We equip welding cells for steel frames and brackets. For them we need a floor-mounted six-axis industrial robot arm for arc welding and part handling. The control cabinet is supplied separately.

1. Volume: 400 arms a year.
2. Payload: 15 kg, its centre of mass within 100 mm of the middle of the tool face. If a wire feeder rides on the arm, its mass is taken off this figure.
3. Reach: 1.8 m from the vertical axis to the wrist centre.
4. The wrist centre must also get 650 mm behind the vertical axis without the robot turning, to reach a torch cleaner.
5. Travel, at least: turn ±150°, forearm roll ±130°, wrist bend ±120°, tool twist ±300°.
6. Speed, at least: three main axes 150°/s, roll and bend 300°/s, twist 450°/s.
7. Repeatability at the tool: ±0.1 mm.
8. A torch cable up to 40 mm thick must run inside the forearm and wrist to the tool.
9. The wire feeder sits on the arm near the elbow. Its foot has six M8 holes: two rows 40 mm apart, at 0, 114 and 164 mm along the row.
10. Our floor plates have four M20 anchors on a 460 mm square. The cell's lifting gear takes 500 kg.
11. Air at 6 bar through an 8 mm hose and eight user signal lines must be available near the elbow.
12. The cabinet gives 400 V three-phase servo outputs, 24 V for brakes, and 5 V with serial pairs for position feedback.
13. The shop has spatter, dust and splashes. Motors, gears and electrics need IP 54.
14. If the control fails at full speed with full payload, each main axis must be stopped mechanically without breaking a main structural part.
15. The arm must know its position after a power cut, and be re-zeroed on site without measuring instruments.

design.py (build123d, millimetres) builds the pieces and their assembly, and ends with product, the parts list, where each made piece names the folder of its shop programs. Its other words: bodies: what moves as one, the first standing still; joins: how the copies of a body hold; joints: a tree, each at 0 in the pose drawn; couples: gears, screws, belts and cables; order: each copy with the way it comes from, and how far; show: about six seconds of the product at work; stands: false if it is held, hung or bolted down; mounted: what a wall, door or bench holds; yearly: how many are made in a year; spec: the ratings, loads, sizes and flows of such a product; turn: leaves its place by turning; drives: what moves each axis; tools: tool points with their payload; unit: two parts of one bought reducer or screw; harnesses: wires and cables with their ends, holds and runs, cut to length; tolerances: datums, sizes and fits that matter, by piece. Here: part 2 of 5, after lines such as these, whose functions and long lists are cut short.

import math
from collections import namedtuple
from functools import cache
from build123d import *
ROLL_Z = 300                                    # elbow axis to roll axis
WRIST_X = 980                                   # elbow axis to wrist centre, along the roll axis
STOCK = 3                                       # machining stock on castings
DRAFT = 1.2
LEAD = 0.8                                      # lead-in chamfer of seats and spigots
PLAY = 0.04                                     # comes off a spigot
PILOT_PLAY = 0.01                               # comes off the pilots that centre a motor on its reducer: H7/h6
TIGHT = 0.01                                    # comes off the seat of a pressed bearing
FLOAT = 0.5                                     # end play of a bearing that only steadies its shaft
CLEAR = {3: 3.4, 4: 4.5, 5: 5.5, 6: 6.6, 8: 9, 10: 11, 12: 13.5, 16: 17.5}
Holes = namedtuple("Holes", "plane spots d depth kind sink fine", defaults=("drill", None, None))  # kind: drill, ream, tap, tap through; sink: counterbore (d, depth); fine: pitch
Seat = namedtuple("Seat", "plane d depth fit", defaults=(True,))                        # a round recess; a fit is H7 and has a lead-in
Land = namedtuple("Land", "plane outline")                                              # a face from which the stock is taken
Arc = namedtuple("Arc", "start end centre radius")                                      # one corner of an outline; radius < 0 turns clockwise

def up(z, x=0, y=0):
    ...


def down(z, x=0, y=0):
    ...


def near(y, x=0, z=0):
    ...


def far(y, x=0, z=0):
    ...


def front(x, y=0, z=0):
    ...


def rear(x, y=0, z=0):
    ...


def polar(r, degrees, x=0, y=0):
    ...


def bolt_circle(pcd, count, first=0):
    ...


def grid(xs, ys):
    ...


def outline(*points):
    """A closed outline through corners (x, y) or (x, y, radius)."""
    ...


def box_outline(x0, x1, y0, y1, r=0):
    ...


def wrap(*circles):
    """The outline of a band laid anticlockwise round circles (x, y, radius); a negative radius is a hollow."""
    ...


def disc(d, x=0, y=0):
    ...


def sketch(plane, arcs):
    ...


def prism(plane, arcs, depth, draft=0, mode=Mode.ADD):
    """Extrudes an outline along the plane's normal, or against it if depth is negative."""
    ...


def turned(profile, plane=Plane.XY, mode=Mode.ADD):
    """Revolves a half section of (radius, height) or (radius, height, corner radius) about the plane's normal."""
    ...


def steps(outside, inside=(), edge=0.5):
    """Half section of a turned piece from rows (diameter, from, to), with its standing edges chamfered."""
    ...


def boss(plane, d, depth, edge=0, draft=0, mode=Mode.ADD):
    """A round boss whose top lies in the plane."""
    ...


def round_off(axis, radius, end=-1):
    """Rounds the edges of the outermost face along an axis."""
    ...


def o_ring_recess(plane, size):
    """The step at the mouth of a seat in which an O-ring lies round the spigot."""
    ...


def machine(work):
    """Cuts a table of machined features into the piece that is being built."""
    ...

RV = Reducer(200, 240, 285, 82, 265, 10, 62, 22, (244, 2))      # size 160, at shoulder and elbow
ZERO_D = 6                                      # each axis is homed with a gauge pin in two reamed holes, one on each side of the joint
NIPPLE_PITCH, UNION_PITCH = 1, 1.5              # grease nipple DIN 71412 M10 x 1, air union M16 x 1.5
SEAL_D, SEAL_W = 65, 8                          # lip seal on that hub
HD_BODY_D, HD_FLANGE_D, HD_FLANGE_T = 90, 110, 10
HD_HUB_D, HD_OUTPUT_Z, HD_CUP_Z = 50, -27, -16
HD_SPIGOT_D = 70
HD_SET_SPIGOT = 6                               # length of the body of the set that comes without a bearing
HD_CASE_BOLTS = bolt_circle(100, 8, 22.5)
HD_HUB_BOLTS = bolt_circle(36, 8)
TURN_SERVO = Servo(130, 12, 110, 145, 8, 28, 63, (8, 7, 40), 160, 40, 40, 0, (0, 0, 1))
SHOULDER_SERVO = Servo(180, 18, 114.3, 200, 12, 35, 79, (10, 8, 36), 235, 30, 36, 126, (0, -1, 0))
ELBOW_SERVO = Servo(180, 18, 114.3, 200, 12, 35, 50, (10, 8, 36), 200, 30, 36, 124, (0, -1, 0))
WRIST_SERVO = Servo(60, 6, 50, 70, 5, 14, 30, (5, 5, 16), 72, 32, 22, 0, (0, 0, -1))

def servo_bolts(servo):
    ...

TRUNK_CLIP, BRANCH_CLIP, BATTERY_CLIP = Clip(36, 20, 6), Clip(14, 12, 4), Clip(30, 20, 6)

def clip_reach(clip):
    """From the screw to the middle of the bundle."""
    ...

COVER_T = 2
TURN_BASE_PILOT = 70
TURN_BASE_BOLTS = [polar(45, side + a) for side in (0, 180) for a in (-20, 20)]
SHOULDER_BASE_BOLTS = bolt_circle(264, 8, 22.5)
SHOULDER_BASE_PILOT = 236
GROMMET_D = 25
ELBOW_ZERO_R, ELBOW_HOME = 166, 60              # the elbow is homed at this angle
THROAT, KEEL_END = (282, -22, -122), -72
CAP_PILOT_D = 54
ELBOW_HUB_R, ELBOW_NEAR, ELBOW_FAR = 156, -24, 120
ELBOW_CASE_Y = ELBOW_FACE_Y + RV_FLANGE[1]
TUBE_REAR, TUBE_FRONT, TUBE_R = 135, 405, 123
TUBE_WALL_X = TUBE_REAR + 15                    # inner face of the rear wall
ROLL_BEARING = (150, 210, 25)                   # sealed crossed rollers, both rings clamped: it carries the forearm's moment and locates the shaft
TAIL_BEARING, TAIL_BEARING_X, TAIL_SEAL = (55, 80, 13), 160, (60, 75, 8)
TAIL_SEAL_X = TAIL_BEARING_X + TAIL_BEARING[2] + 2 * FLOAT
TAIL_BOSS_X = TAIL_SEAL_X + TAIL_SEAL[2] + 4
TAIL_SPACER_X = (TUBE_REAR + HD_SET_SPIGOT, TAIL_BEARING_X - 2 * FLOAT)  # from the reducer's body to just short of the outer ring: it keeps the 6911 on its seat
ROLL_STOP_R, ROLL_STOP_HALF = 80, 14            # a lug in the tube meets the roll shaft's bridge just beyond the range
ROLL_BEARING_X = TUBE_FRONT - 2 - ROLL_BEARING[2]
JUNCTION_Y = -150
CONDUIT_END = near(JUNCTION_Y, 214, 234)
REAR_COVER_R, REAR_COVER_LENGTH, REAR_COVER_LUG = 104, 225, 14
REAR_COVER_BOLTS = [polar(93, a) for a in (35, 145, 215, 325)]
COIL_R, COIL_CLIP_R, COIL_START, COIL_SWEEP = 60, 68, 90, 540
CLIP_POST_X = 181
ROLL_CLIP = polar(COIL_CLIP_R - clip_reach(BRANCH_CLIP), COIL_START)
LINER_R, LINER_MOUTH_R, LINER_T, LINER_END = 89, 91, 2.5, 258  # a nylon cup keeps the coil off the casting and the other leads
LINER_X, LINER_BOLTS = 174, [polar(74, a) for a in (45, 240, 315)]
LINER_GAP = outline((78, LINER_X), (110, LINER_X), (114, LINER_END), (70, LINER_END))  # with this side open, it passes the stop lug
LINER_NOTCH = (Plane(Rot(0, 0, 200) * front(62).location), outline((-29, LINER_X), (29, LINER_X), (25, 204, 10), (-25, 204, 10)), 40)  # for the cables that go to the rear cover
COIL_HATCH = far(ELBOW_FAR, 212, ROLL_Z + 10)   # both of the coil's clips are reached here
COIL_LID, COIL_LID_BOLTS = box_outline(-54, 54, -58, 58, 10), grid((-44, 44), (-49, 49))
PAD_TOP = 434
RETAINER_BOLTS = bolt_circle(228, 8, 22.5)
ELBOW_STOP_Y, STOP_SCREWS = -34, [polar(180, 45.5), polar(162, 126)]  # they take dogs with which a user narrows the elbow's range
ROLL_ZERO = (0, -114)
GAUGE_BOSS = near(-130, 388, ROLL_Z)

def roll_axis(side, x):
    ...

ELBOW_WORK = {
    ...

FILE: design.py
    "lead holes": Holes(far(ELBOW_FAR - STOCK, 212, 132), [(-16, 6), (16, -6)], GROMMET_D, 13),
    "retainer threads": Holes(roll_axis(front, TUBE_FRONT), RETAINER_BOLTS, 5, 14, "tap"),
    "feeder pads": Land(up(PAD_TOP), box_outline(150, 378, -45, 45)),
    "motor land": Land(far(ELBOW_FAR), disc(270)),
    "motor seat": Seat(far(ELBOW_FAR), ELBOW_SERVO.pilot, 12),
    "seal seat": Seat(far(ELBOW_FAR - 12), SEAL_D, SEAL_W),
    "motor threads": Holes(far(ELBOW_FAR), servo_bolts(ELBOW_SERVO), 12, 21, "tap"),
    "nipple thread": Holes(far(ELBOW_FAR - STOCK), [polar(133.5, 120)], 10, 13, "tap through", fine=NIPPLE_PITCH),
    "plug thread": Holes(far(ELBOW_FAR - STOCK), [polar(133.5, 300)], 10, 13, "tap through"),
    "front face": Land(roll_axis(front, TUBE_FRONT), disc(260)),
    "bearing seat": Seat(roll_axis(front, TUBE_FRONT), ROLL_BEARING[1], TUBE_FRONT - ROLL_BEARING_X),
    "rear face": Land(roll_axis(rear, TUBE_REAR), disc(2 * REAR_COVER_R + 6)),
    "roll reducer seat": Seat(roll_axis(rear, TUBE_REAR), HD_BODY_D, HD_SET_SPIGOT + 1),
    "tail bearing seat": Seat(roll_axis(rear, TUBE_REAR + HD_SET_SPIGOT + 1), TAIL_BEARING[1], TAIL_SEAL_X - TUBE_REAR - HD_SET_SPIGOT - 1),
    "tail seal seat": Seat(roll_axis(rear, TAIL_SEAL_X), TAIL_SEAL[1], TAIL_SEAL[2]),
    "roll reducer threads": Holes(roll_axis(rear, TUBE_REAR), HD_CASE_BOLTS, 4, 13, "tap"),
    "rear cover threads": Holes(roll_axis(rear, TUBE_REAR), REAR_COVER_BOLTS, 6, 15, "tap through"),
    "clip thread": Holes(roll_axis(front, CLIP_POST_X), [ROLL_CLIP], 4, 12, "tap"),
    "liner threads": Holes(roll_axis(front, LINER_X), LINER_BOLTS, 4, 12, "tap"),
    "rear lead holes": Holes(roll_axis(rear, TUBE_REAR), [polar(74, -14), polar(74, 14)], GROMMET_D, 16),
    "feeder threads": Holes(up(PAD_TOP), grid((186, 300, 350), (-20, 20)), 8, 12, "tap"),
}


def two_sided(arcs, near_y, far_y, edge):
    """A slab with draft both ways from the parting at y = 0, and rounded edges."""
    with BuildPart() as slab:
        prism(near(0), arcs, -near_y, DRAFT)
        prism(near(0), arcs, -far_y, DRAFT)
        if edge:
            round_off(Axis.Y, edge, 0)
            round_off(Axis.Y, edge)
    return slab.part


@cache
def elbow_skin():
    with BuildPart() as web:
        side = wrap((0, 0, ELBOW_HUB_R), THROAT, (272, 118, 16), (358, 222, 16), (330, 270, 16), (170, 270, 16), (104, 222, -44))
        prism(near(0), side, -ELBOW_NEAR, DRAFT)
        prism(near(0), side, STOCK - ELBOW_FAR, DRAFT)
        prism(front(-200), outline((ELBOW_FAR, 178), (50, 300), (130, 300), (130, 178)), 600, mode=Mode.SUBTRACT)
        fillet([e for e in edges() if e.bounding_box().min.Y > 40], 12)
        round_off(Axis.Y, 5, 0)
    with BuildPart() as junction:
        side = outline((TUBE_REAR + 1, 184, 30), (300, 180, 20), (378, 205, 20), (378, 388, 20), (TUBE_REAR + 1, 384, 44))
        prism(near(0), side, STOCK - JUNCTION_Y, DRAFT)
        prism(up(150), outline((130, -156), (130, JUNCTION_Y - STOCK), (298, JUNCTION_Y - STOCK, 25), (390, -88), (390, -156)), 260, mode=Mode.SUBTRACT)
        fillet([e for e in edges() if e.bounding_box().max.Y < -60 and e.bounding_box().size.Z < 185], 6)
        prism(near(JUNCTION_Y + 3), box_outline(240, 330, 160, 260, 6), 12, 10, Mode.SUBTRACT)  # the face steps back beside the clamp
    with BuildPart() as skin:
        turned([(0, TUBE_REAR - STOCK), (REAR_COVER_R + 2, TUBE_REAR - STOCK), (116, 175, 60), (TUBE_R - 3, 380, 4), (TUBE_R, 388, 4), (TUBE_R, TUBE_FRONT + STOCK),
                (0, TUBE_FRONT + STOCK)], Plane((0, 0, ROLL_Z), (0, 0, 1), (1, 0, 0)))
        add(web.part)
        boss(near(ELBOW_STOP_Y), 2 * ELBOW_HUB_R - 5, 14, 4, 2)  # rim round the reducer's flange
        add(junction.part)
        boss(CONDUIT_END.offset(STOCK), 124, -JUNCTION_Y + STOCK, 2, DRAFT)
        with BuildPart():  # keel, in which the rear cover lies
            add(two_sided(outline((KEEL_END, 160, 12), (-50, 155, 4), (-46, 140), (60, 130), (150, 150), (150, 212), (KEEL_END, 212, 8)), ELBOW_NEAR + 3, 58, 5))
            prism(roll_axis(rear, TUBE_REAR - STOCK), disc(2 * REAR_COVER_R + 7), REAR_COVER_LENGTH, mode=Mode.SUBTRACT)
        add(two_sided(wrap(*[(*polar(r, ELBOW_HOME - 90), half) for r, half in ((ELBOW_ZERO_R, 9), (ELBOW_ZERO_R - 20, 16))]), ELBOW_STOP_Y, 12, 3))  # lug for the zero hole
        for x0, x1 in ((156, 216), (279, 371)):  # pads for a wire feeder
            add(two_sided(box_outline(x0, x1, 395, PAD_TOP + STOCK, 3), -36, 36, 0))
        add(two_sided(box_outline(205, 290, 395, PAD_TOP - 12, 3), -33, 33, 1.5))  # ridge between them
        boss(far(ELBOW_FAR + STOCK), 250, 10, draft=5)
        for x, z in STOP_SCREWS:
            add(two_sided(wrap((x, z, 17), (0.84 * x, 0.84 * z, 24)), ELBOW_STOP_Y, 24, 3))
        boss(GAUGE_BOSS, 30, 20, 3, 4)
        prism(COIL_HATCH.offset(-50), box_outline(-56, 56, -60, 60, 12), 50 + STOCK, 2)
        boss(near(-62, 210, 200), 36, 42, 8, 45)  # blends the junction box into the web, over the elbow motor's leads
    return skin.part


@cache
def elbow_rooms():
    """The roll shaft's room with the junction box and the hollow web, and the reducer's room"""
    with BuildPart() as roll_room:
        prism(near(ELBOW_NEAR + 10), outline((156, 40, 6), (212, 98, 60), (268, 114, 6), (354, 222, 8), (335, 235), (170, 235), (150, 180, 30), (62, 150, 6), (120, 106, 100)), -120)
        prism(near(ELBOW_NEAR + 13), outline((-20, 156, 8), (30, 152, 100), (70, 138, 8), (160, 165), (160, 182), (-20, 182, 8)), -57)  # root of the keel
        prism(front(140), outline((107, 176), (70, 243), (120, 243), (120, 176)), 220, mode=Mode.SUBTRACT)
        bore = ROLL_BEARING[1] / 2
        turned([(0, 90), (41, 90), (41, TUBE_WALL_X), (103, TUBE_WALL_X, 4), (108, 180, 40), (111, 355, 8), (bore - 7, 365), (bore - 7, ROLL_BEARING_X + STOCK),
                (bore - STOCK, ROLL_BEARING_X + STOCK), (bore - STOCK, 450), (0, 450)], Plane((0, 0, ROLL_Z), (0, 0, 1), (1, 0, 0)))
        prism(near(-10), box_outline(TUBE_WALL_X + 1, 298, 193, 373, 30), -JUNCTION_Y - 24)
        prism(near(-10), box_outline(260, 335, 200, 373, 24), 104)
        prism(far(60, 314, ROLL_Z), box_outline(-38, 38, -42, 42, 22), 110)  # window for the torch cable
        prism(COIL_HATCH.offset(-52), box_outline(-43, 43, -44, 44, 6), 100)
        boss(near(-52, 210, 203), 24, 42, 8, 45)
        turned([(45, TUBE_REAR + 3), (37, TUBE_REAR + 4), (37, TAIL_SEAL_X - 4), (33, TAIL_SEAL_X - 3), (33, TAIL_BOSS_X), (46, TAIL_BOSS_X, 5), (49, 163, 6), (60, TUBE_WALL_X - 1)],
               roll_axis(front, 0), Mode.SUBTRACT)  # boss of the tail bearing
        for (y, z), top in [(polar(COIL_CLIP_R, COIL_START), CLIP_POST_X), *[(bolt, LINER_X) for bolt in LINER_BOLTS]]:  # posts for clip and liner
            prism(roll_axis(front, top), wrap((0.68 * y, 0.68 * z, 7.5), (y, z, 7)), TUBE_WALL_X - top - 1, mode=Mode.SUBTRACT)
        prism(front(352, 0, ROLL_Z), outline((ROLL_STOP_R, -ROLL_STOP_HALF, 2), (118, -ROLL_STOP_HALF), (118, ROLL_STOP_HALF), (ROLL_STOP_R, ROLL_STOP_HALF, 2)), 14, mode=Mode.SUBTRACT)
    with BuildPart() as reducer_room:
        r = RV.case / 2 - STOCK
        turned([(0, -70), (RV.flange / 2, -70), (RV.flange / 2, ELBOW_CASE_Y - STOCK), (r, ELBOW_CASE_Y - STOCK), (r, 44, 3), (143, 52, 8), (142, 104, 8), (116, 104, 4),
                (112, 88, 4), (84, 88, 4), (78, 94, 4), (28, 94), (28, 165), (0, 165)], far(0))
    return roll_room.part, reducer_room.part


def make_elbow_housing():
    with BuildPart() as housing:
        add(elbow_skin())
        add(elbow_rooms(), mode=Mode.SUBTRACT)
        machine(ELBOW_WORK)
    return housing.part


def make_coil_liner():
    """A cup that is open toward the hatch"""
    floor, rim = LINER_X + LINER_T, LINER_END - LINER_T
    with BuildPart() as liner:
        turned([(50, LINER_X), (LINER_R + LINER_T, LINER_X, 3.5), (LINER_MOUTH_R + LINER_T, rim), (LINER_MOUTH_R + LINER_T, LINER_END),
                (LINER_MOUTH_R, LINER_END, 1.5), (LINER_MOUTH_R, rim), (LINER_R, floor, 1), (50, floor)])
        prism(near(100), LINER_GAP, 200, mode=Mode.SUBTRACT)
        prism(*LINER_NOTCH, mode=Mode.SUBTRACT)
        way_in = outline((0, 0), (*polar(85, 80), 4), (*polar(90, 108), 70), (*polar(90, 142), 70), (*polar(85, 168), 4))  # for the clip's post and the coil's tail
        prism(up(LINER_X), way_in, LINER_T, mode=Mode.SUBTRACT)
        through(CLEAR[4], LINER_BOLTS, LINER_X, floor)
    return liner.part


def make_coil_lid():
    return flat_piece(COIL_LID, screw_holes(5, COIL_LID_BOLTS), COVER_T)


# The rear cover stands on its rim, z pointing aft and x to the near side.
REAR_COVER_PADS = [(95, -74), (178, -72)]       # pads for a cable bracket: height, y
REAR_COVER_WORK = {
    "rim": Land(down(0), disc(2 * REAR_COVER_R + 10)),
    "screw holes": Holes(down(0), REAR_COVER_BOLTS, CLEAR[6], REAR_COVER_LUG + 1),
    "bracket threads": Holes(front(84), [(-74, 84), (-74, 106), (-72, 178)], 6, 8, "tap"),
}


def rear_cover_body(wall, start):
    r, length = REAR_COVER_R - wall, REAR_COVER_LENGTH - wall
    turned([(0, start), (r, start), (r - 1, 130, 300), (r - 16, length - 14, 30 - wall), (40, length, 100), (0, length)], Plane.XY.rotated((0, 0, 90)))
    for x, y in REAR_COVER_BOLTS:  # a flute for each screw
        sx, sy = math.copysign(1, x), math.copysign(1, y)
        x0, y0 = x - sx * (7.5 + wall), y - sy * (7.5 + wall)
        prism(up(start - 1 if wall else REAR_COVER_LUG), outline((x0, y0, 7 + wall), (x0 + sx * 60, y0 - sy * 3), (x0 + sx * 60, y0 + sy * 60), (x0, y0 + sy * 60)), 300, mode=Mode.SUBTRACT)


@cache
def rear_cover_skin():
    with BuildPart() as skin:
        rear_cover_body(0, -STOCK)
        for (z, y), half in zip(REAR_COVER_PADS, (21, 12)):
            prism(front(40, y, z), box_outline(-11, 11, -half - 1, half + 1, 9), 44, 2)
    return skin.part


@cache
def rear_cover_room():
    with BuildPart() as room:
        rear_cover_body(4.5, -60)
    return room.part


def make_rear_cover():
    with BuildPart() as cover:
        add(rear_cover_skin())
        add(rear_cover_room(), mode=Mode.SUBTRACT)
        machine(REAR_COVER_WORK)
    return cover.part


# ---------------------------------------------------------------- forearm and its covers
ROLL_FLANGE_X = (422, 437)                      # in the elbow's frame
ROOT_X, ROOT_T, ROOT_R = ROLL_FLANGE_X[1] - WRIST_X, 18, 122
ROOT_PILOT_D = 170
ROOT_BOLTS = [polar(109, side + a) for side in (90, 270) for a in (-24, -8, 8, 24)]
SIDE_HALF, SIDE_REAR, RIM_Y = 85, -537, 113     # outline and place of the covers' rims
WEB_Y = (84, 90)                                # inner face of the prongs, and the floor of the belt rooms
CROTCH_X = -215
GASKET_T, COVER_HEIGHT, COVER_SEAT = 1, 28, 5
COVER_SCREWS = [*grid((-345, -171, -48), (-74, 74)), (74, 0), *grid((-524,), (-66, 66))]
TORCH_TUBE, TORCH_Z = (50, 2), 10               # guide for the torch cable
BELT_PITCH, BELT_LINE, BELT_Y = 5, 0.57, (102.5, 112.5)  # HTD 5M; its cords lie this far outside the pulley
BEND_BELT, TWIST_BELT, PULLEY_TEETH = 710, 920, 24  # both belts run 1:1
WRIST_MOTOR_Z = -46                             # under the torch cable
MOTOR_WINDOW = (-37, 37, -34, 45)               # cored 4 clear of the motor wherever its slots put it
PLATE_BOLTS = grid((-44, 44), (-3, 15))         # a key reaches them past the fitted belt
BEND_BOSS_Y, BEND_SEAT_Y = 47, 68
HOLDER_PILOT_D, HOLDER_BOLTS = 82, bolt_circle(98, 6)
WIRE_WAY_R, WIRE_WAY_D = 62, 18                 # the wrist's cables reach the forearm in a bore of their own, apart from the torch cable
BEND_ZERO_R = 51


def pitch_r(teeth):
    return teeth * BELT_PITCH / math.tau


def motor_x(belt):
    """Where a stock belt puts its motor."""
    centres = (belt - BELT_PITCH * PULLEY_TEETH) / 2
    return -round(math.sqrt(centres ** 2 - WRIST_MOTOR_Z ** 2), 1)


BEND_MOTOR = Plane((motor_x(BEND_BELT), WEB_Y[1], WRIST_MOTOR_Z), (-1, 0, 0), (0, 1, 0))
TWIST_MOTOR = near(-WEB_Y[1], motor_x(TWIST_BELT), WRIST_MOTOR_Z)


def side_outline(inset=0.0, corner=12):
    r, x = SIDE_HALF - inset, SIDE_REAR + inset + corner
    return wrap((0, 0, r), (x, r - corner, corner), (x, corner - r, corner))


FOREARM_WORK = {
    "root face": Land(rear(ROOT_X), disc(2 * ROOT_R + 10)),
    "root seat": Seat(rear(ROOT_X), ROOT_PILOT_D, 4),
    "root holes": Holes(rear(ROOT_X), ROOT_BOLTS, CLEAR[8], ROOT_T + 1),
    "rear tube seat": Seat(rear(ROOT_X + 4, z=TORCH_Z), TORCH_TUBE[0] + 0.2, 18, False),
    "wire hole": Holes(rear(ROOT_X + 4), [(WIRE_WAY_R, 0)], GROMMET_D, 18),
    "roll zero hole": Holes(rear(ROOT_X), [ROLL_ZERO], ZERO_D, ROOT_T + 1, "ream"),
    "bend zero hole": Holes(far(BEND_SEAT_Y), [(BEND_ZERO_R, 0)], ZERO_D, BEND_SEAT_Y - BEND_BOSS_Y + 1, "ream"),
    "front tube seat": Seat(front(CROTCH_X, z=TORCH_Z), TORCH_TUBE[0] + 0.2, 12, False),
    "near rim": Land(near(-RIM_Y), side_outline(-8)),
    "near cover threads": Holes(near(-RIM_Y), COVER_SCREWS, 5, 12, "tap"),
    "holder land": Land(near(-WEB_Y[1]), disc(120)),
    "holder seat": Seat(near(-WEB_Y[1]), HOLDER_PILOT_D, 8),
    "holder threads": Holes(near(-WEB_Y[1]), HOLDER_BOLTS, 4, 6, "tap through"),
    "twist motor land": Land(TWIST_MOTOR, box_outline(-60, 60, -17.5, 26, 8)),
    "twist plate threads": Holes(TWIST_MOTOR, PLATE_BOLTS, 5, 10, "tap"),
    "far rim": Land(far(RIM_Y), side_outline(-8)),
    "far cover threads": Holes(far(RIM_Y), COVER_SCREWS, 5, 12, "tap"),
    "reducer recess": Seat(far(WEB_Y[1]), HD_FLANGE_D + 2, WEB_Y[1] - BEND_SEAT_Y, False),
    "reducer seat": Seat(far(BEND_SEAT_Y), HD_BODY_D, BEND_SEAT_Y - BEND_BOSS_Y + 1),
    "reducer threads": Holes(far(BEND_SEAT_Y), HD_CASE_BOLTS, 4, 12, "tap"),
    "bend motor land": Land(BEND_MOTOR, box_outline(-60, 60, -17.5, 26, 8)),
    "bend plate threads": Holes(BEND_MOTOR, PLATE_BOLTS, 5, 10, "tap"),
}


@cache
def forearm_skin():
    with BuildPart() as skin:
        add(two_sided(side_outline(-RIM_Y * math.tan(math.radians(DRAFT)), 14), -RIM_Y - STOCK, RIM_Y + STOCK, 0))
        with BuildPart():
            boss(front(ROOT_X + ROOT_T), 2 * ROOT_R, ROOT_T + STOCK, 3)
            prism(near(RIM_Y + STOCK), box_outline(ROOT_X - 10, 0, -130, 130), 2 * (RIM_Y + STOCK), mode=Mode.INTERSECT)
    return skin.part


@cache
def forearm_rooms():
    """The gap of the fork, and the motor room with the two belt rooms"""
    inner, floor = WEB_Y[0], WEB_Y[1] - 1
    with BuildPart() as fork:
        prism(up(-120), outline((CROTCH_X, -inner, 50), (120, -inner), (120, inner), (CROTCH_X, inner, 50)), 240)
        boss(near(BEND_BOSS_Y), 126, 45, 6, 4, Mode.SUBTRACT)
    with BuildPart() as room:
        for side, motor in ((near(-floor), TWIST_MOTOR), (far(floor), BEND_MOTOR)):
            prism(side, side_outline(4.8, 8), 70)
            for x, z in COVER_SCREWS:
                wall = (x - 12, z * 1.25) if x < -500 else (x, z * 1.2) if z else (x * 1.2, 0)
                prism(side, wrap((x, z, 6), (*wall, 6.5)), 70, mode=Mode.SUBTRACT)
            for x in (-45, 45):
                prism(motor.offset(-2), box_outline(x - 10, x + 10, -16, 24, 4), 2 + STOCK, mode=Mode.SUBTRACT)
        boss(near(-WEB_Y[1] - STOCK), 112, 6, mode=Mode.SUBTRACT)
        half = [(ROOT_X + 20, 1 - inner, 8), (CROTCH_X + 17, 1 - inner, 3), (CROTCH_X - 10, -56, 40)]
        prism(up(-81), outline(*half, *[(x, -y, r) for x, y, r in reversed(half)]), 162)
        for motor in (TWIST_MOTOR, BEND_MOTOR):
            for x, z in PLATE_BOLTS:
                boss(Plane(motor.location * Pos(x, z, -3)), 13, 14, mode=Mode.SUBTRACT)
            prism(motor.offset(10), box_outline(*MOTOR_WINDOW, 3), -200)
        prism(near(-100), box_outline(-505, -455, -50, 50, 12), -200)  # hand holes
    with BuildPart() as pivot:
        boss(near(-130), HOLDER_PILOT_D - 2 * STOCK, 260)
        boss(far(130), HD_FLANGE_D - 4, 130 - BEND_SEAT_Y - STOCK)
    return fork.part, room.part, pivot.part


def make_forearm():
    with BuildPart() as forearm:
        add(forearm_skin())
        add(forearm_rooms(), mode=Mode.SUBTRACT)
        machine(FOREARM_WORK)
    return forearm.part


# A forearm cover lies on its rim, z pointing outward.
FOREARM_COVER_WORK = {
    "rim": Land(down(0), side_outline(-8)),
    "screw holes": Holes(up(COVER_SEAT + 1), COVER_SCREWS, CLEAR[5], COVER_SEAT + 1, sink=(11, 1)),
}


def cover_dome(wall):
    r, top, low = SIDE_HALF - wall, COVER_HEIGHT - wall, -2 - wall
    half = [(r + 0.1, low), (r - 0.6, 13 - wall / 2, 14 - wall), (54 - wall / 4, top, 24 - wall)]
    section = Plane((0, 0, 0), (0, 1, 0), (1, 0, 0))
    revolve(sketch(section, outline((0, low), *half, (0, top))), Axis((0, 0, 0), (0, 0, -1)), 180)
    prism(section, outline(*half, *[(-p[0], *p[1:]) for p in reversed(half)]), SIDE_REAR - 5)
    x = SIDE_REAR + wall
    prism(near(100), outline((x - 0.2, low - 1), (x + 0.4, 8 - wall / 2, 8), (x + 22, top + 4 + wall / 2), (x - 20, top + 4), (x - 20, low - 1)), 200, mode=Mode.SUBTRACT)


def scallop(x, y, r):
    """The hollow round a cover screw, open toward the rim."""
    out = (x - 25, y * 1.25) if x < -500 else (x, y * 1.35) if y else (x * 1.35, 0)
    return wrap((x, y, r), (*out, r + 9))


@cache
def forearm_cover_skin():
    with BuildPart() as skin:
        cover_dome(0)
        for x, y in COVER_SCREWS:
            prism(up(COVER_HEIGHT + 2), scallop(x, y, 11), COVER_SEAT - COVER_HEIGHT - 1, 5, Mode.SUBTRACT)
    return skin.part


@cache
def forearm_cover_room():
    with BuildPart() as room:
        cover_dome(5)
        for x, y in COVER_SCREWS:
            prism(up(COVER_HEIGHT), scallop(x, y, 15.5), -40, 2, Mode.SUBTRACT)
    return room.part


def make_forearm_cover():
    with BuildPart() as cover:
        add(forearm_cover_skin())
        add(forearm_cover_room(), mode=Mode.SUBTRACT)
        machine(FOREARM_COVER_WORK)
    return cover.part


# ---------------------------------------------------------------- wrist housing and nose
NOSE_TOP, NOSE_SPLIT, NOSE_END = -78, -106, -157
NOSE_CORNERS = [(62, -52, 6), (62, 48, 6), (48, 62, 6), (-48, 62, 6), (-62, 48, 6), (-62, -52, 6), (-44, -76, 6), (44, -76, 6)]
NOSE_BOLTS = grid((-47, 47), (-47, 47))
TOOL_DOWEL_ANGLE = 16
CHEEK_Y, BEND_CHEEK_Y, TWIST_CHEEK_Y = 27, 44, -80
SPUR_MODULE, PINION_TEETH, GEAR_TEETH = 1, 33, 75
SPUR_Z = (-101, -90)
LAYSHAFT_Y = -SPUR_MODULE * (PINION_TEETH + GEAR_TEETH) / 2
SMALL_BEARING = (12, 24, 6)                     # 6901
LAY_BEARING_Z = (-76, -31)                      # undersides of the layshaft's bearings
# The twist's last stage is a large-bore strain wave unit, size 32, with its own crossed roller bearing. The nose covers it
TWIST_RATIO, TWIST_CASE_D, TWIST_CASE_Z = 30, 110, (-141, -103)
TWIST_CASE_BOLTS = [polar(50, side + a) for side in (0, 180) for a in (-45, -15, 15, 45)]
TWIST_CASE_HOLES = Holes(down(TWIST_CASE_Z[0]), TWIST_CASE_BOLTS, CLEAR[4], TWIST_CASE_Z[1] - TWIST_CASE_Z[0], sink=(7.5, 4.2))
OUTPUT_PILOT, GENERATOR_PILOT = (70, 2.5), (52, 3)  # diameter and depth
TORCH_BORE, FLANGE_BOLTS, GEAR_BOLTS = 45, bolt_circle(58, 6), bolt_circle(60, 6)
# A guard tube turns with the tool flange. It keeps the torch cable off the fast wave generator and shuts the grease room towards the bore
GUARD_D, GUARD_SEAT = 48, 10
TWIST_BORE, GUARD_SEAL = GUARD_D + 1, (GUARD_D, SEAL_D, SEAL_W)
TRUNNION_PILOT_D, TRUNNION_BOLTS = 34, [polar(32, a) for a in (-25, 25, 155, 205)]
TRUNNION_O_RING = (TRUNNION_PILOT_D, 1)
NOSE_FLOOR = TWIST_CASE_Z[0] - 1
GEAR_CAP_D, GEAR_CAP_Z = 47, 36

FLANGE_SEAL = (80, 100, 10)

WRIST_WORK = {
    "split face": Land(down(NOSE_SPLIT), box_outline(-70, 70, -70, 90)),
    "reducer seat": Seat(down(NOSE_SPLIT), TWIST_CASE_D, TWIST_CASE_Z[1] - NOSE_SPLIT),
    "reducer threads": Holes(down(TWIST_CASE_Z[1]), TWIST_CASE_BOLTS, 4, 13, "tap"),
    "gear room": Seat(down(NOSE_SPLIT), 84, 18, False),
    "pinion room": Seat(down(NOSE_SPLIT, 0, LAYSHAFT_Y), 38, 18, False),
    "layshaft room": Seat(down(NOSE_SPLIT + 18, 0, LAYSHAFT_Y), 27, 10, False),
    "seal seat": Seat(down(NOSE_SPLIT + 18), SEAL_D, SEAL_W),
    "torch way": Seat(down(NOSE_SPLIT + 26), 52, 3, False),
    "lower bearing seat": Seat(down(NOSE_SPLIT + 28, 0, LAYSHAFT_Y), SMALL_BEARING[1] - TIGHT, LAY_BEARING_Z[0] + SMALL_BEARING[2] - NOSE_SPLIT - 28),
    "nose threads": Holes(down(NOSE_SPLIT), NOSE_BOLTS, 6, 15, "tap"),
    "cap face": Land(up(GEAR_CAP_Z), box_outline(-50, 50, -90, -20)),
    "bevel room": Seat(up(GEAR_CAP_Z, 0, LAYSHAFT_Y), 45, GEAR_CAP_Z + 24, False),
    "cap seat": Seat(up(GEAR_CAP_Z, 0, LAYSHAFT_Y), GEAR_CAP_D, 7),
    "upper bearing seat": Seat(up(-24, 0, LAYSHAFT_Y), SMALL_BEARING[1] - TIGHT, -24 - LAY_BEARING_Z[1]),
    "layshaft way": Holes(up(LAY_BEARING_Z[1], 0, LAYSHAFT_Y), [(0, 0)], 21, 40),
    "twist cheek": Land(near(TWIST_CHEEK_Y), box_outline(-60, 60, -100, 50)),
    "trunnion seat": Seat(near(TWIST_CHEEK_Y), TRUNNION_PILOT_D, 14),
    "O-ring recess": o_ring_recess(near(TWIST_CHEEK_Y), TRUNNION_O_RING),
    "trunnion threads": Holes(near(TWIST_CHEEK_Y), TRUNNION_BOLTS, 5, 13, "tap"),
    "bend cheek": Land(far(BEND_CHEEK_Y), disc(80)),
    "hub seat": Seat(far(BEND_CHEEK_Y), HD_HUB_D, 3),
    "hub threads": Holes(far(BEND_CHEEK_Y - 3), HD_HUB_BOLTS, 6, 14, "tap through"),
    "zero hole": Holes(far(BEND_CHEEK_Y - 1, z=-BEND_ZERO_R), [(0, 0)], ZERO_D, BEND_CHEEK_Y - CHEEK_Y, "ream"),
    "grease thread": Holes(rear(-42, LAYSHAFT_Y, 10), [(0, 0)], 6, 20, "tap through"),  # grease goes from the bevel pair down to the spur pair
    "vent thread": Holes(front(62, 0, -89), [(0, 0)], 8, 20, "tap through"),
}
NOSE_WORK = {
    "reducer seat": Seat(up(NOSE_SPLIT), TWIST_CASE_D, NOSE_SPLIT - NOSE_FLOOR),
    "bore": Seat(up(NOSE_FLOOR), 90, NOSE_FLOOR - NOSE_END, False),
    "seal seat": Seat(down(NOSE_END), FLANGE_SEAL[1], FLANGE_SEAL[2]),
    "screw holes": Holes(down(NOSE_END), NOSE_BOLTS, CLEAR[6], NOSE_SPLIT - NOSE_END + 1, sink=(11, 23)),
    "zero hole": Holes(down(NOSE_END), [polar(57, TOOL_DOWEL_ANGLE)], ZERO_D, 8, "ream"),  # a gauge joins it to the tool flange's dowel hole
}


@cache
def wrist_casting():
    with BuildPart() as casting:
        prism(up(NOSE_SPLIT - STOCK), outline(*NOSE_CORNERS), NOSE_TOP - NOSE_SPLIT + STOCK)
        round_off(Axis.Z, 4)
        with BuildPart():
            prism(near(-CHEEK_Y), outline((-42, -92), (42, -92), (42, GEAR_CAP_Z + STOCK, 18), (-42, GEAR_CAP_Z + STOCK, 18)), STOCK - TWIST_CHEEK_Y - CHEEK_Y)
        with BuildPart():
            prism(near(CHEEK_Y), wrap((0, 0, 40), (-48, -88, 4), (48, -88, 4)), CHEEK_Y - BEND_CHEEK_Y + 1)
            round_off(Axis.Y, 3)
            round_off(Axis.Y, 3, 0)
        boss(far(BEND_CHEEK_Y + 2), 68, 6)
    return casting.part


def make_wrist_housing():
    with BuildPart() as housing:
        add(wrist_casting())
        machine(WRIST_WORK)
    return housing.part


def make_nose():
    with BuildPart() as nose:
        prism(up(NOSE_END), outline(*NOSE_CORNERS), NOSE_SPLIT - NOSE_END)
        machine(NOSE_WORK)
    return nose.part


# ---------------------------------------------------------------- turned and milled pieces of the drives
def turned_piece(profile, work=None):
    with BuildPart() as piece:
        turned(profile)
        if work:
            machine(work)
    return piece.part


def keyway(shaft, key):
    """How far a keyway reaches from the axis: its floor in the shaft, its roof in the hub (DIN 6885)."""
    floor = shaft / 2 - round(0.6 * key[1], 1)
    return floor, floor + key[1] + 0.3


def key_seat(shaft, key, end):
    """The plane on the shaft in which a key lies, which stops 2 short of the given height."""
    return Plane((shaft / 2, 0, end - 2 - key[2] / 2), (0, 0, 1), (1, 0, 0))


def key_outline(key):
    half = (key[2] - key[0]) / 2
    return wrap((-half, 0, key[0] / 2), (half, 0, key[0] / 2))


def key_place(shaft, key, end):
    return key_seat(shaft, key, end).offset(keyway(shaft, key)[0] - shaft / 2).location


def cut_key_seat(shaft, key, end):
    prism(key_seat(shaft, key, end).offset(1), key_outline(key), keyway(shaft, key)[0] - shaft / 2 - 1, mode=Mode.SUBTRACT)


def cut_keyway(shaft, key, z0, z1):
    prism(up(z0), box_outline(0, keyway(shaft, key)[1], -key[0] / 2, key[0] / 2), z1 - z0, mode=Mode.SUBTRACT)


# Motor bases
TURN_BASE_T, TURN_SEAL_Z = 30, 12
TURN_BASE = steps([(TURN_BASE_PILOT - PILOT_PLAY, -8, 0), (166, 0, TURN_BASE_T)], [(56, -8, TURN_SEAL_Z), (SEAL_D, TURN_SEAL_Z, 24), (TURN_SERVO.pilot, 24, TURN_BASE_T)], LEAD)
TURN_BASE_WORK = {"screw holes": Holes(up(24), TURN_BASE_BOLTS, CLEAR[8], 25, sink=(14, 9)),
                  "motor threads": Holes(up(TURN_BASE_T), servo_bolts(TURN_SERVO), 8, 20, "tap")}
GREASE_INLET = rear(-83, z=TURN_SEAL_Z / 2)
TURN_BASE_PORT = {"grease thread": Holes(GREASE_INLET, [(0, 0)], 6, 8, "tap"), "grease way": Holes(GREASE_INLET, [(0, 0)], 5, 56)}
SHOULDER_BASE_T = 22
SHOULDER_BASE = steps([(SHOULDER_BASE_PILOT - PILOT_PLAY, -6, 0), (288, 0, SHOULDER_BASE_T)], [(170, -6, 10), (SHOULDER_SERVO.pilot, 10, SHOULDER_BASE_T)], LEAD)
SHOULDER_BASE_WORK = {"screw holes": Holes(up(SHOULDER_BASE_T), SHOULDER_BASE_BOLTS, CLEAR[10], SHOULDER_BASE_T + 1, sink=(18, 11)),
                      "motor threads": Holes(up(SHOULDER_BASE_T), servo_bolts(SHOULDER_SERVO), 12, 19.7, "tap")}
ROLL_BASE_TOP = 29
ROLL_BASE = steps([(HD_FLANGE_D, HD_FLANGE_T, ROLL_BASE_TOP)], [(HD_SPIGOT_D, HD_FLANGE_T, 12.5), (30, 12.5, 25), (WRIST_SERVO.pilot, 25, ROLL_BASE_TOP)])
ROLL_BASE_WORK = {"screw holes": Holes(up(ROLL_BASE_TOP), HD_CASE_BOLTS, CLEAR[4], 19),
                  "motor threads": Holes(up(ROLL_BASE_TOP), servo_bolts(WRIST_SERVO), 5, 11.5, "tap")}
ROLL_PORTS = far(HD_FLANGE_D / 2, z=19), near(-HD_FLANGE_D / 2, z=19)
ROLL_BASE_PORTS = {f"{use} {name}": Holes(port, [(0, 0)], *size) for use, port in zip(("nipple", "plug"), ROLL_PORTS) for name, size in (("thread", (6, 8, "tap")), ("way", (5, 42)))}


def make_turn_motor_base():
    return turned_piece(TURN_BASE, TURN_BASE_WORK | TURN_BASE_PORT)


def make_shoulder_motor_base():
    return turned_piece(SHOULDER_BASE, SHOULDER_BASE_WORK)


def make_roll_motor_base():
    return turned_piece(ROLL_BASE, ROLL_BASE_WORK | ROLL_BASE_PORTS)


ELBOW_CAP = steps([(CAP_PILOT_D + 0.09, -12, 0), (62, 0, 11)], [(44, -12, 5), (0, 5, 11)], 1)


def make_elbow_cap():
    return turned_piece(ELBOW_CAP)


TAIL_COLLAR = (86, TAIL_SPACER_X[0], TAIL_SPACER_X[0] + 0.8)  # captive between the reducer's body and the floor of its seat
TAIL_SPACER = steps([TAIL_COLLAR, (TAIL_BEARING[1] - 0.1, TAIL_COLLAR[2], TAIL_SPACER_X[1])], [(TAIL_BEARING[1] - 6, *TAIL_SPACER_X)], 0.3)


def make_tail_spacer():
    return turned_piece(TAIL_SPACER)


# The roll pieces stand on z, which is x of the elbow's frame. The bridge lies on -x, away from the torch cable's window;
# it is a wedge, so that 55 mm of the window's height stay open right in to the axis at either end of the roll.
ROLL_HUB_Z, ROLL_DISC_Z = TUBE_REAR - HD_OUTPUT_Z, 264
ROLL_BEARING_END, NIP = ROLL_BEARING_X + ROLL_BEARING[2], 0.2  # flange and retainer stop so far short of their seats, so that their screws clamp the rings
JOURNAL_END, JOURNAL_BORE = ROLL_BEARING_END - NIP, 100
JOURNAL_BOLTS = bolt_circle(130, 8, 22.5)
BRIDGE = wrap((-WIRE_WAY_R, 0, 14), (-86, 22, 5), (-90, 0, 5), (-86, -22, 5))
COIL_END = (COIL_START - COIL_SWEEP) % 360
DISC_CLIP = polar(COIL_CLIP_R - clip_reach(BRANCH_CLIP), COIL_END)
WIRE_BEND_R, WIRE_BEND_ANGLE = 40, 290          # a cored bend leads the coil's end into the wire way
WIRE_BEND_Z = ROLL_DISC_Z + WIRE_BEND_R - WIRE_WAY_D / 2 - 1
TAIL_R, TRACK_R, TAIL_SHOULDER = (TAIL_BEARING[0] + TIGHT) / 2, TAIL_SEAL[0] / 2, TAIL_BEARING_X + TAIL_BEARING[2]
TAIL = [(TAIL_R - 0.5, ROLL_HUB_Z - 3), (TAIL_R, ROLL_HUB_Z - 2.5), (TAIL_R, TAIL_SHOULDER), (TRACK_R - 0.7, TAIL_SHOULDER), (TRACK_R, TAIL_SHOULDER + 2),
        (TRACK_R, TAIL_BOSS_X + 6)]  # bearing seat and seal track
ROLL_DISC_R, DISC_FACE_R = 93, 25               # the disc is faced smooth where the coil glides on it
ROLL_SEAL = (160, 185, 10)
ROLL_SHAFT_WORK = {
    "hub face": Land(down(ROLL_HUB_Z - 3), disc(80)),
    "hub seat": Seat(down(ROLL_HUB_Z - 3), HD_HUB_D, 3),
    "hub threads": Holes(down(ROLL_HUB_Z), HD_HUB_BOLTS, 6, 16, "tap"),
    "clip thread": Holes(down(ROLL_DISC_Z), [(DISC_CLIP[0], -DISC_CLIP[1])], 4, 11, "tap through"),
    "journal end": Land(up(JOURNAL_END), disc(170)),
    "journal bore": Seat(up(JOURNAL_END), JOURNAL_BORE, 8),
    "flange threads": Holes(up(JOURNAL_END), JOURNAL_BOLTS, 8, 18, "tap"),
    "wire way": Holes(up(JOURNAL_END), [(-WIRE_WAY_R, 0)], WIRE_WAY_D, JOURNAL_END - WIRE_BEND_Z + 1),
}


@cache
def roll_shaft_skin():
    """Hub, stem and guide disc at the rear, hollow journal at the front, and the bridge that joins them"""
    journal, hub = ROLL_BEARING[0] / 2 + STOCK, ROLL_HUB_Z - 3 - STOCK
    with BuildPart() as skin:
        turned([(0, hub - 1), (TRACK_R + 2.5, hub, 2), (TRACK_R + 2.5, TAIL_BOSS_X, 3), (23, TAIL_BOSS_X + 10, 6), (23, ROLL_DISC_Z - 3, 6),
                (ROLL_DISC_R, ROLL_DISC_Z - 2.5, 2), (ROLL_DISC_R, ROLL_DISC_Z + 9, 3), (0, ROLL_DISC_Z + 12)])
        split(bisect_by=rear(ROLL_STOP_R - 3))  # a flat, with which the disc passes the stop lug
        turned([(0, ROLL_BEARING_X - 10), (82, ROLL_BEARING_X - 9, 3), (82, ROLL_BEARING_X + 2), (journal, ROLL_BEARING_X + STOCK), (journal, JOURNAL_END + 2), (0, JOURNAL_END + 4)])
        prism(up(ROLL_DISC_Z + 2), BRIDGE, ROLL_BEARING_X - ROLL_DISC_Z - 6)
        bend = Pos(-WIRE_WAY_R, 0, WIRE_BEND_Z) * Rot(0, 0, WIRE_BEND_ANGLE)
        boss(Plane(bend * Pos(6, 0)), 16, 26, 3, 27)
        revolve(sketch(Plane(bend), disc(WIRE_WAY_D + 2)), Axis((WIRE_BEND_R, 0, 0), (0, -1, 0)).located(bend), 90, mode=Mode.SUBTRACT)
    return skin.part


@cache
def roll_shaft_room():
    with BuildPart() as room:
        r = JOURNAL_BORE / 2 - STOCK
        turned([(0, ROLL_BEARING_X - 16), (r + 13, ROLL_BEARING_X - 16), (r, ROLL_BEARING_X + 12, 20), (r, JOURNAL_END + 40), (0, JOURNAL_END + 40)])  # flared for the torch cable
        prism(up(ROLL_DISC_Z), BRIDGE, 200, mode=Mode.SUBTRACT)
    return room.part


def make_roll_shaft():
    with BuildPart() as shaft:
        add(roll_shaft_skin())
        add(roll_shaft_room(), mode=Mode.SUBTRACT)
        r = ROLL_BEARING[0] / 2
        turned([(r, ROLL_BEARING_X), (r + 15, ROLL_BEARING_X), (r + 15, JOURNAL_END + 1), (r - LEAD - 1, JOURNAL_END + 1), (r, JOURNAL_END - LEAD)], mode=Mode.SUBTRACT)
        turned([*TAIL, (TRACK_R + 6, TAIL[-1][1]), (TRACK_R + 6, TAIL[0][1])], mode=Mode.SUBTRACT)
        turned([(DISC_FACE_R, ROLL_DISC_Z - 7), (DISC_FACE_R, ROLL_DISC_Z, 0.4), (ROLL_DISC_R + 3, ROLL_DISC_Z), (ROLL_DISC_R + 3, ROLL_DISC_Z - 7)], mode=Mode.SUBTRACT)
        machine(ROLL_SHAFT_WORK)
    return shaft.part


RETAINER_TOP = ROLL_FLANGE_X[0] - 2
RETAINER = steps([(ROLL_BEARING[1] - PLAY, ROLL_BEARING_END, TUBE_FRONT + NIP), (2 * TUBE_R, TUBE_FRONT + NIP, RETAINER_TOP)],
                 [(197, ROLL_BEARING_END, TUBE_FRONT + 1), (170, TUBE_FRONT + 1, RETAINER_TOP - ROLL_SEAL[2]), (ROLL_SEAL[1], RETAINER_TOP - ROLL_SEAL[2], RETAINER_TOP)], LEAD)
RETAINER_WORK = {"screw holes": Holes(up(RETAINER_TOP), RETAINER_BOLTS, CLEAR[5], 15.5, sink=(10, 6)),
                 "gauge way": Holes(up(RETAINER_TOP), [ROLL_ZERO], ZERO_D + 1, 15.5)}
ROLL_FLANGE_TOP = ROLL_FLANGE_X[1] + 3
ROLL_FLANGE = steps([(JOURNAL_BORE - PLAY, ROLL_BEARING_END - 6, ROLL_BEARING_END), (ROLL_SEAL[0], ROLL_BEARING_END, ROLL_FLANGE_X[0]), (2 * ROOT_R, *ROLL_FLANGE_X),
                     (ROOT_PILOT_D - PLAY, ROLL_FLANGE_X[1], ROLL_FLANGE_TOP)], [(JOURNAL_BORE - 2 * STOCK, ROLL_BEARING_END - 6, ROLL_FLANGE_TOP)], LEAD)
ROLL_FLANGE_WORK = {"screw holes": Holes(up(ROLL_FLANGE_TOP), JOURNAL_BOLTS, CLEAR[8], 38, sink=(14, 12)),
                    "forearm threads": Holes(up(ROLL_FLANGE_X[1]), ROOT_BOLTS, 8, 15, "tap through"),
                    "wire way": Holes(up(ROLL_FLANGE_TOP), [(-WIRE_WAY_R, 0)], WIRE_WAY_D, 38),
                    "gauge way": Holes(up(ROLL_FLANGE_X[1]), [ROLL_ZERO], ZERO_D + 1, 15.5)}


def make_roll_retainer():
    return turned_piece(RETAINER, RETAINER_WORK)


def make_roll_flange():
    return turned_piece(ROLL_FLANGE, ROLL_FLANGE_WORK)


TORCH_TUBE_LENGTH, TORCH_TUBE_BORE = CROTCH_X - ROOT_X - 4, TORCH_TUBE[0] - 2 * TORCH_TUBE[1]
TORCH_GUIDE = steps([(TORCH_TUBE[0], 0, TORCH_TUBE_LENGTH)], [(TORCH_TUBE_BORE, 0, TORCH_TUBE_LENGTH)], LEAD)


def make_torch_tube():
    return turned_piece(TORCH_GUIDE)


# Belt drives. Pulleys and caps are drawn at their distance z from the middle of the forearm.
PULLEY_Z, PULLEY_TEETH_Z = (100, 113), 102
MOTOR_SPACER = (WRIST_SERVO.shaft, 20, 5)       # between a motor shaft's shoulder and its pulley
SHAFT_END = WEB_Y[1] + WRIST_SERVO.reach
CAP_TOP = SHAFT_END + 6
GROOVE_R, GROOVE_DEPTH, GROOVE_FLARE, TIP_R = 1.6, 2.2, 6, 0.48  # HTD 5M groove
PULLEY_CAP = steps([(43, PULLEY_Z[1], PULLEY_Z[1] + 2), (26, PULLEY_Z[1] + 2, CAP_TOP)], [(20, PULLEY_Z[1], SHAFT_END + 0.5), (CLEAR[5], SHAFT_END + 0.5, CAP_TOP)])
MOTOR_PLATE = outline((-55, -17, 4), (-36, -17, 3), (-31, -30, 3), (31, -30, 3), (36, -17, 3), (55, -17, 4), (55, 32, 5), (-55, 32, 5))
MOTOR_PLATE_T, PLATE_SLOT = 5, 3


def pulley_r(teeth):
    return round(pitch_r(teeth) - BELT_LINE, 2)


def pulley_profile(teeth):
    d = 2 * pulley_r(teeth)
    rim, z = d + 6, PULLEY_Z[0] + 0.5
    return steps([(20, PULLEY_Z[0], z), (rim, z, PULLEY_TEETH_Z), (d, PULLEY_TEETH_Z, PULLEY_Z[1])], [(WRIST_SERVO.shaft, *PULLEY_Z)], 0.3)


def groove_arcs(teeth, inset=0):
    """Tip radius, root and tip radius of one groove; flared flanks join them, and the tips run into the rim."""
    rim, across = pulley_r(teeth), Vector(polar(1, 90 + GROOVE_FLARE))
    root, flank = Vector(rim - GROOVE_DEPTH + GROOVE_R, 0), Vector(polar(1, GROOVE_FLARE))
    beside = root + across * (GROOVE_R + TIP_R)
    tip = beside + flank * (math.sqrt((rim - TIP_R) ** 2 - beside.dot(across) ** 2) - beside.dot(flank))
    left = [tip + tip.normalized() * (TIP_R + inset), tip - across * (TIP_R + inset), tip, root + across * (GROOVE_R - inset)]
    right = [Vector(p.X, -p.Y) for p in left]
    return [Arc(*left[:3], -TIP_R - inset), Arc(left[3], right[3], root, GROOVE_R - inset), Arc(right[1], right[0], right[2], -TIP_R - inset)]


def make_pulley(teeth):
    with BuildPart() as pulley:
        turned(pulley_profile(teeth))
        outside = Vector(pulley_r(teeth) + 4, 0)
        groove = prism(up(PULLEY_TEETH_Z), [*groove_arcs(teeth), Arc(outside, outside, outside, 0)], 15, mode=Mode.PRIVATE)
        with PolarLocations(0, teeth):
            add(groove, mode=Mode.SUBTRACT)
        cut_keyway(WRIST_SERVO.shaft, WRIST_SERVO.key, *PULLEY_Z)
    return pulley.part


def make_belt_pulley():
    return make_pulley(PULLEY_TEETH)


def make_pulley_cap():
    return turned_piece(PULLEY_CAP)


def motor_plate_holes():
    slots = [wrap((x - PLATE_SLOT, y, CLEAR[5] / 2), (x + PLATE_SLOT, y, CLEAR[5] / 2)) for x, y in PLATE_BOLTS]
    return [disc(WRIST_SERVO.pilot + 0.4), *slots]


MOTOR_PLATE_WORK = {"motor threads": Holes(up(MOTOR_PLATE_T), servo_bolts(WRIST_SERVO), 5, MOTOR_PLATE_T, "tap through")}


def flat_piece(edge, holes, thickness, work=None):
    with BuildPart() as piece:
        prism(Plane.XY, edge, thickness)
        for hole in holes:
            prism(Plane.XY, hole, thickness, mode=Mode.SUBTRACT)
        if work:
            machine(work)
    return piece.part


def make_motor_plate():
    return flat_piece(MOTOR_PLATE, motor_plate_holes(), MOTOR_PLATE_T, MOTOR_PLATE_WORK)


# Bend input; z is the distance from the middle of the forearm.
INPUT_BEARING = (15, 28, 7)                     # 6902
INPUT_SEAL = (18, 28, 4)                        # its lip keeps the gears' grease from bearings and belt
INPUT_SPACER, PINION_SPACER = (15, 21, 1), (15, 21, 4)  # between two inner rings, as thick as the shoulder between the outer ones
SHORT_KEY = (5, 5, 10)
WAVE_FLOOR, WAVE_TOP = -1, 11                   # the wave generator's bore, in the reducer's frame
OUTER_BEARING_Z, INPUT_TOP = PULLEY_Z[0] - INPUT_BEARING[2], PULLEY_Z[0] - 0.5
BEND_BEARING_Z, PINION_BEARING_Z = (OUTER_BEARING_Z - spacer[2] - INPUT_BEARING[2] for spacer in (INPUT_SPACER, PINION_SPACER))
BEND_SHAFT = steps([(WRIST_SERVO.shaft - 0.01, BEND_SEAT_Y + WAVE_FLOOR, BEND_SEAT_Y + WAVE_TOP), (INPUT_SEAL[0], BEND_SEAT_Y + WAVE_TOP, BEND_BEARING_Z),
                    (INPUT_BEARING[0], BEND_BEARING_Z, PULLEY_Z[0] - 0.3), (WRIST_SERVO.shaft - 0.01, PULLEY_Z[0] - 0.3, SHAFT_END)], edge=0.3)
PULLEY_THREAD = Holes(up(SHAFT_END), [(0, 0)], 5, 11, "tap")
BEND_SHAFT_WORK = {"pulley thread": PULLEY_THREAD, "generator thread": Holes(down(BEND_SEAT_Y + WAVE_FLOOR), [(0, 0)], 5, 10, "tap")}
BEND_KEY_END = BEND_SEAT_Y + WAVE_TOP + 1
INPUT_COVER_Z = (BEND_SEAT_Y + HD_FLANGE_T, BEND_SEAT_Y + HD_FLANGE_T + 10)
INPUT_COVER = steps([(HD_FLANGE_D, *INPUT_COVER_Z), (40, INPUT_COVER_Z[1], INPUT_TOP)],
                    [(HD_SPIGOT_D, INPUT_COVER_Z[0], INPUT_COVER_Z[0] + 2.5), (INPUT_BEARING[1] - TIGHT, INPUT_COVER_Z[0] + 2.5, OUTER_BEARING_Z - INPUT_SPACER[2]),
                     (24, OUTER_BEARING_Z - INPUT_SPACER[2], OUTER_BEARING_Z), (INPUT_BEARING[1] - TIGHT, OUTER_BEARING_Z, INPUT_TOP)], 0.4)
INPUT_COVER_WORK = {"screw holes": Holes(up(INPUT_COVER_Z[1]), HD_CASE_BOLTS, CLEAR[4], 11),
                    "grease threads": Holes(up(INPUT_COVER_Z[1]), bolt_circle(58, 2, 90), 6, 8, "tap through")}


def make_bend_shaft():
    with BuildPart() as shaft:
        turned(BEND_SHAFT)
        machine(BEND_SHAFT_WORK)
        cut_key_seat(WRIST_SERVO.shaft, WRIST_SERVO.key, SHAFT_END)
        cut_key_seat(WRIST_SERVO.shaft, SHORT_KEY, BEND_KEY_END)
    return shaft.part


def make_bend_input_cover():
    return turned_piece(INPUT_COVER, INPUT_COVER_WORK)


# Twist train: belt and mitre pair 1:1, spur pair 75:33, strain wave unit 30:1
TRUNNION_BEARING, TRUNNION_BEARING_Z = (50, 65, 7), 88.5  # 6810
TRUNNION_Z = -TWIST_CHEEK_Y
PINION_SHIM, WHEEL_SHIM = (15, 18, 0.3), (10, 16, 0.3)  # chosen to set the bevel pair's contact and backlash
PINION_BACK = PINION_BEARING_Z - PINION_SHIM[2]
TRUNNION = steps([(TRUNNION_PILOT_D - PLAY, TRUNNION_Z - 3.5, TRUNNION_Z), (76, TRUNNION_Z, TRUNNION_Z + 8), (54, TRUNNION_Z + 8, TRUNNION_BEARING_Z),
                  (TRUNNION_BEARING[0] + TIGHT, TRUNNION_BEARING_Z, 96), (49, 96, INPUT_TOP)],
                 [(INPUT_BEARING[1] - TIGHT, TRUNNION_Z - 3.5, OUTER_BEARING_Z - PINION_SPACER[2]), (24, OUTER_BEARING_Z - PINION_SPACER[2], OUTER_BEARING_Z),
                  (INPUT_BEARING[1] - TIGHT, OUTER_BEARING_Z, INPUT_TOP)], 0.4)
TRUNNION_WORK = {"screw holes": Holes(up(TRUNNION_Z + 8), TRUNNION_BOLTS, CLEAR[5], 9, sink=(9.5, 5.2))}
HOLDER_TOP = TRUNNION_BEARING_Z + TRUNNION_BEARING[2] + FLOAT + 2
HOLDER = steps([(HOLDER_PILOT_D - PLAY, WEB_Y[1] - 4, WEB_Y[1]), (110, WEB_Y[1], HOLDER_TOP)],
               [(77.5, WEB_Y[1] - 4, TRUNNION_BEARING_Z), (TRUNNION_BEARING[1], TRUNNION_BEARING_Z, HOLDER_TOP - 2), (61, HOLDER_TOP - 2, HOLDER_TOP)], 0.4)
HOLDER_WORK = {"screw holes": Holes(up(HOLDER_TOP), HOLDER_BOLTS, CLEAR[4], 9, sink=(8, 4))}

BEVEL_MODULE, BEVEL_TEETH, BEVEL_FACE, BEVEL_CUTTER = 2, 14, 5.5, 1.5
# Each gear's teeth are so much thinner than half the pitch. Both meshes lie before the strain wave unit, which has no play of its own:
# their 0.1 each is 20 arcmin at its input, and 0.7 arcmin at the tool flange.
SPUR_BACKLASH, BEVEL_BACKLASH = 0.05, 0.05
BEVEL_CONE = BEVEL_MODULE * BEVEL_TEETH / math.sqrt(2)
LAY_KEY, LAY_END_D, LAY_TOP = (3, 3, 10), 10, -12.7
SLEEVE, SLEEVE_Z = (15, 1.4), LAY_BEARING_Z[0] + SMALL_BEARING[2]  # a tube that takes the wheel screw's pull from one inner ring to the other
LAY_SHIM = (12, 18, 0.5)                        # on the sleeve; chosen to suit the housing's shoulders, so that the bearings keep their end play
SLEEVE_LENGTH = LAY_BEARING_Z[1] - SLEEVE_Z - LAY_SHIM[2]
WHEEL_SHIM_Z = LAY_BEARING_Z[1] + SMALL_BEARING[2]
WHEEL_Z, WHEEL_WASHER = (WHEEL_SHIM_Z + WHEEL_SHIM[2], LAY_TOP + 0.5), (4.3, 14, 3)
LAY_STEP = WHEEL_SHIM_Z - 0.3


def cone_point(teeth, along, above):
    """Radius and height, below the apex, of a point so far along a bevel gear's pitch cone and so many modules above it."""
    angle, rise = math.asin(BEVEL_MODULE * teeth / 2 / BEVEL_CONE), above * BEVEL_MODULE * along / BEVEL_CONE
    return along * math.sin(angle) + rise * math.cos(angle), rise * math.sin(angle) - along * math.cos(angle)


def tooth_gap(teeth, module, backlash):
    """One flank of an involute gap, root to tip, as (height above the pitch circle in modules, half width)."""
    pitch, flank = teeth * module / 2, []
    base = pitch * math.cos(math.radians(20))
    for above in (-1.25, -0.8, -0.4, 0, 0.4, 0.8, 1.15):
        r = pitch + above * module
        pressure = math.acos(min(base / r, 1))
        half = math.pi / 2 / teeth + backlash / 2 / pitch + math.tan(pressure) - pressure - math.tan(math.radians(20)) + math.radians(20)
        flank.append(((r * math.cos(half) - pitch) / module, r * math.sin(half)))
    return flank


def bevel_gap(teeth, along):
    """Corners of a bevel gear's gap, from tip to tip, so far along the cone; its root is deepened for the cutter."""
    virtual = teeth * BEVEL_CONE / math.sqrt(BEVEL_CONE ** 2 - (BEVEL_MODULE * teeth / 2) ** 2)
    root = BEVEL_CUTTER / 2 + 0.02
    flank = [(-1.5, root), *[(above, max(half * along / BEVEL_CONE, root + 0.01)) for above, half in tooth_gap(virtual, BEVEL_MODULE, BEVEL_BACKLASH)[1:]]]
    side = [(*cone_point(teeth, along, above), half) for above, half in flank]
    return [Vector(r, -half, z) for r, z, half in reversed(side)] + [Vector(r, half, z) for r, z, half in side]


def cut_bevel_teeth(teeth):
    ends = [Face(Wire.make_polygon(bevel_gap(teeth, along))) for along in (BEVEL_CONE - BEVEL_FACE - 1.5, BEVEL_CONE + 1.5)]
    gap = loft(ends, ruled=True, mode=Mode.PRIVATE)
    add([Rot(0, 0, 360 * k / teeth) * gap for k in range(teeth)], mode=Mode.SUBTRACT)


def bevel_rim(teeth):
    """Back cone, tips and toe of a bevel gear's blank."""
    toe = BEVEL_CONE - BEVEL_FACE
    return [cone_point(teeth, BEVEL_CONE, -2), cone_point(teeth, BEVEL_CONE, 1), cone_point(teeth, toe, 1), (8, WHEEL_Z[1])]


def from_apex(y):
    """The bevel pinion hangs below its apex; this is its height at a distance y from the middle of the forearm."""
    return -LAYSHAFT_Y - y


BEVEL_RIM = bevel_rim(BEVEL_TEETH)
BEVEL_PINION = [*steps([(WRIST_SERVO.shaft - 0.01, from_apex(SHAFT_END), from_apex(PULLEY_Z[0] - 0.3)), (INPUT_BEARING[0], from_apex(PULLEY_Z[0] - 0.3), 0)], edge=0.3)[:5],
                (INPUT_BEARING[0] / 2, from_apex(PINION_BACK)), (INPUT_SEAL[0] / 2, from_apex(PINION_BACK)), (INPUT_SEAL[0] / 2, BEVEL_RIM[0][1]),
                *BEVEL_RIM, (BEVEL_RIM[-1][0], LAY_TOP), (0, LAY_TOP), (0, from_apex(SHAFT_END))]
BEVEL_PINION_WORK = {"pulley thread": PULLEY_THREAD._replace(plane=down(from_apex(SHAFT_END)))}
PINION_KEY_END = from_apex(SHAFT_END) + WRIST_SERVO.key[2] + 4
BEVEL_WHEEL = [(8, WHEEL_Z[0]), (8, WHEEL_Z[0] + 1), (BEVEL_RIM[0][0], WHEEL_Z[0] + 1), *BEVEL_RIM,
               (LAY_END_D / 2, WHEEL_Z[1]), (LAY_END_D / 2, WHEEL_Z[0] + 0.3), (LAY_END_D / 2 + 0.3, WHEEL_Z[0])]
PINION_Z = (SPUR_Z[0] - 1, SPUR_Z[1] + 1)
LAYSHAFT = steps([(SPUR_MODULE * (PINION_TEETH + 2), *PINION_Z), (14.5, PINION_Z[1], LAY_BEARING_Z[0]), (SMALL_BEARING[0], LAY_BEARING_Z[0], LAY_STEP),
                  (LAY_END_D - 0.01, LAY_STEP, LAY_TOP)], edge=0.3)
LAYSHAFT_WORK = {"wheel thread": Holes(up(LAY_TOP), [(0, 0)], 4, 10, "tap")}
GEAR_PILOT_TOP = SPUR_Z[0] + GENERATOR_PILOT[1]
TWIST_GEAR = steps([(SPUR_MODULE * (GEAR_TEETH + 2), *SPUR_Z)], [(GENERATOR_PILOT[0], SPUR_Z[0], GEAR_PILOT_TOP), (TWIST_BORE, GEAR_PILOT_TOP, SPUR_Z[1])])
TWIST_GEAR_WORK = {"screw holes": Holes(up(SPUR_Z[1]), GEAR_BOLTS, CLEAR[3], SPUR_Z[1] - SPUR_Z[0] + 0.5, sink=(6, 4.5))}
OUTPUT_Z = TWIST_CASE_Z[0]                      # the tool flange's spigot bears on the floor of the unit's pilot
FLANGE_SHOULDER = OUTPUT_Z - OUTPUT_PILOT[1] - 0.5
GUARD_Z, GUARD_R = OUTPUT_Z - GUARD_SEAT, (GUARD_D - PLAY) / 2  # the tube is set in the flange with retaining compound
GUARD_BLANK = steps([(2 * GUARD_R, GUARD_Z, NOSE_TOP)], [(TORCH_BORE, GUARD_Z, NOSE_TOP)], 0.4)
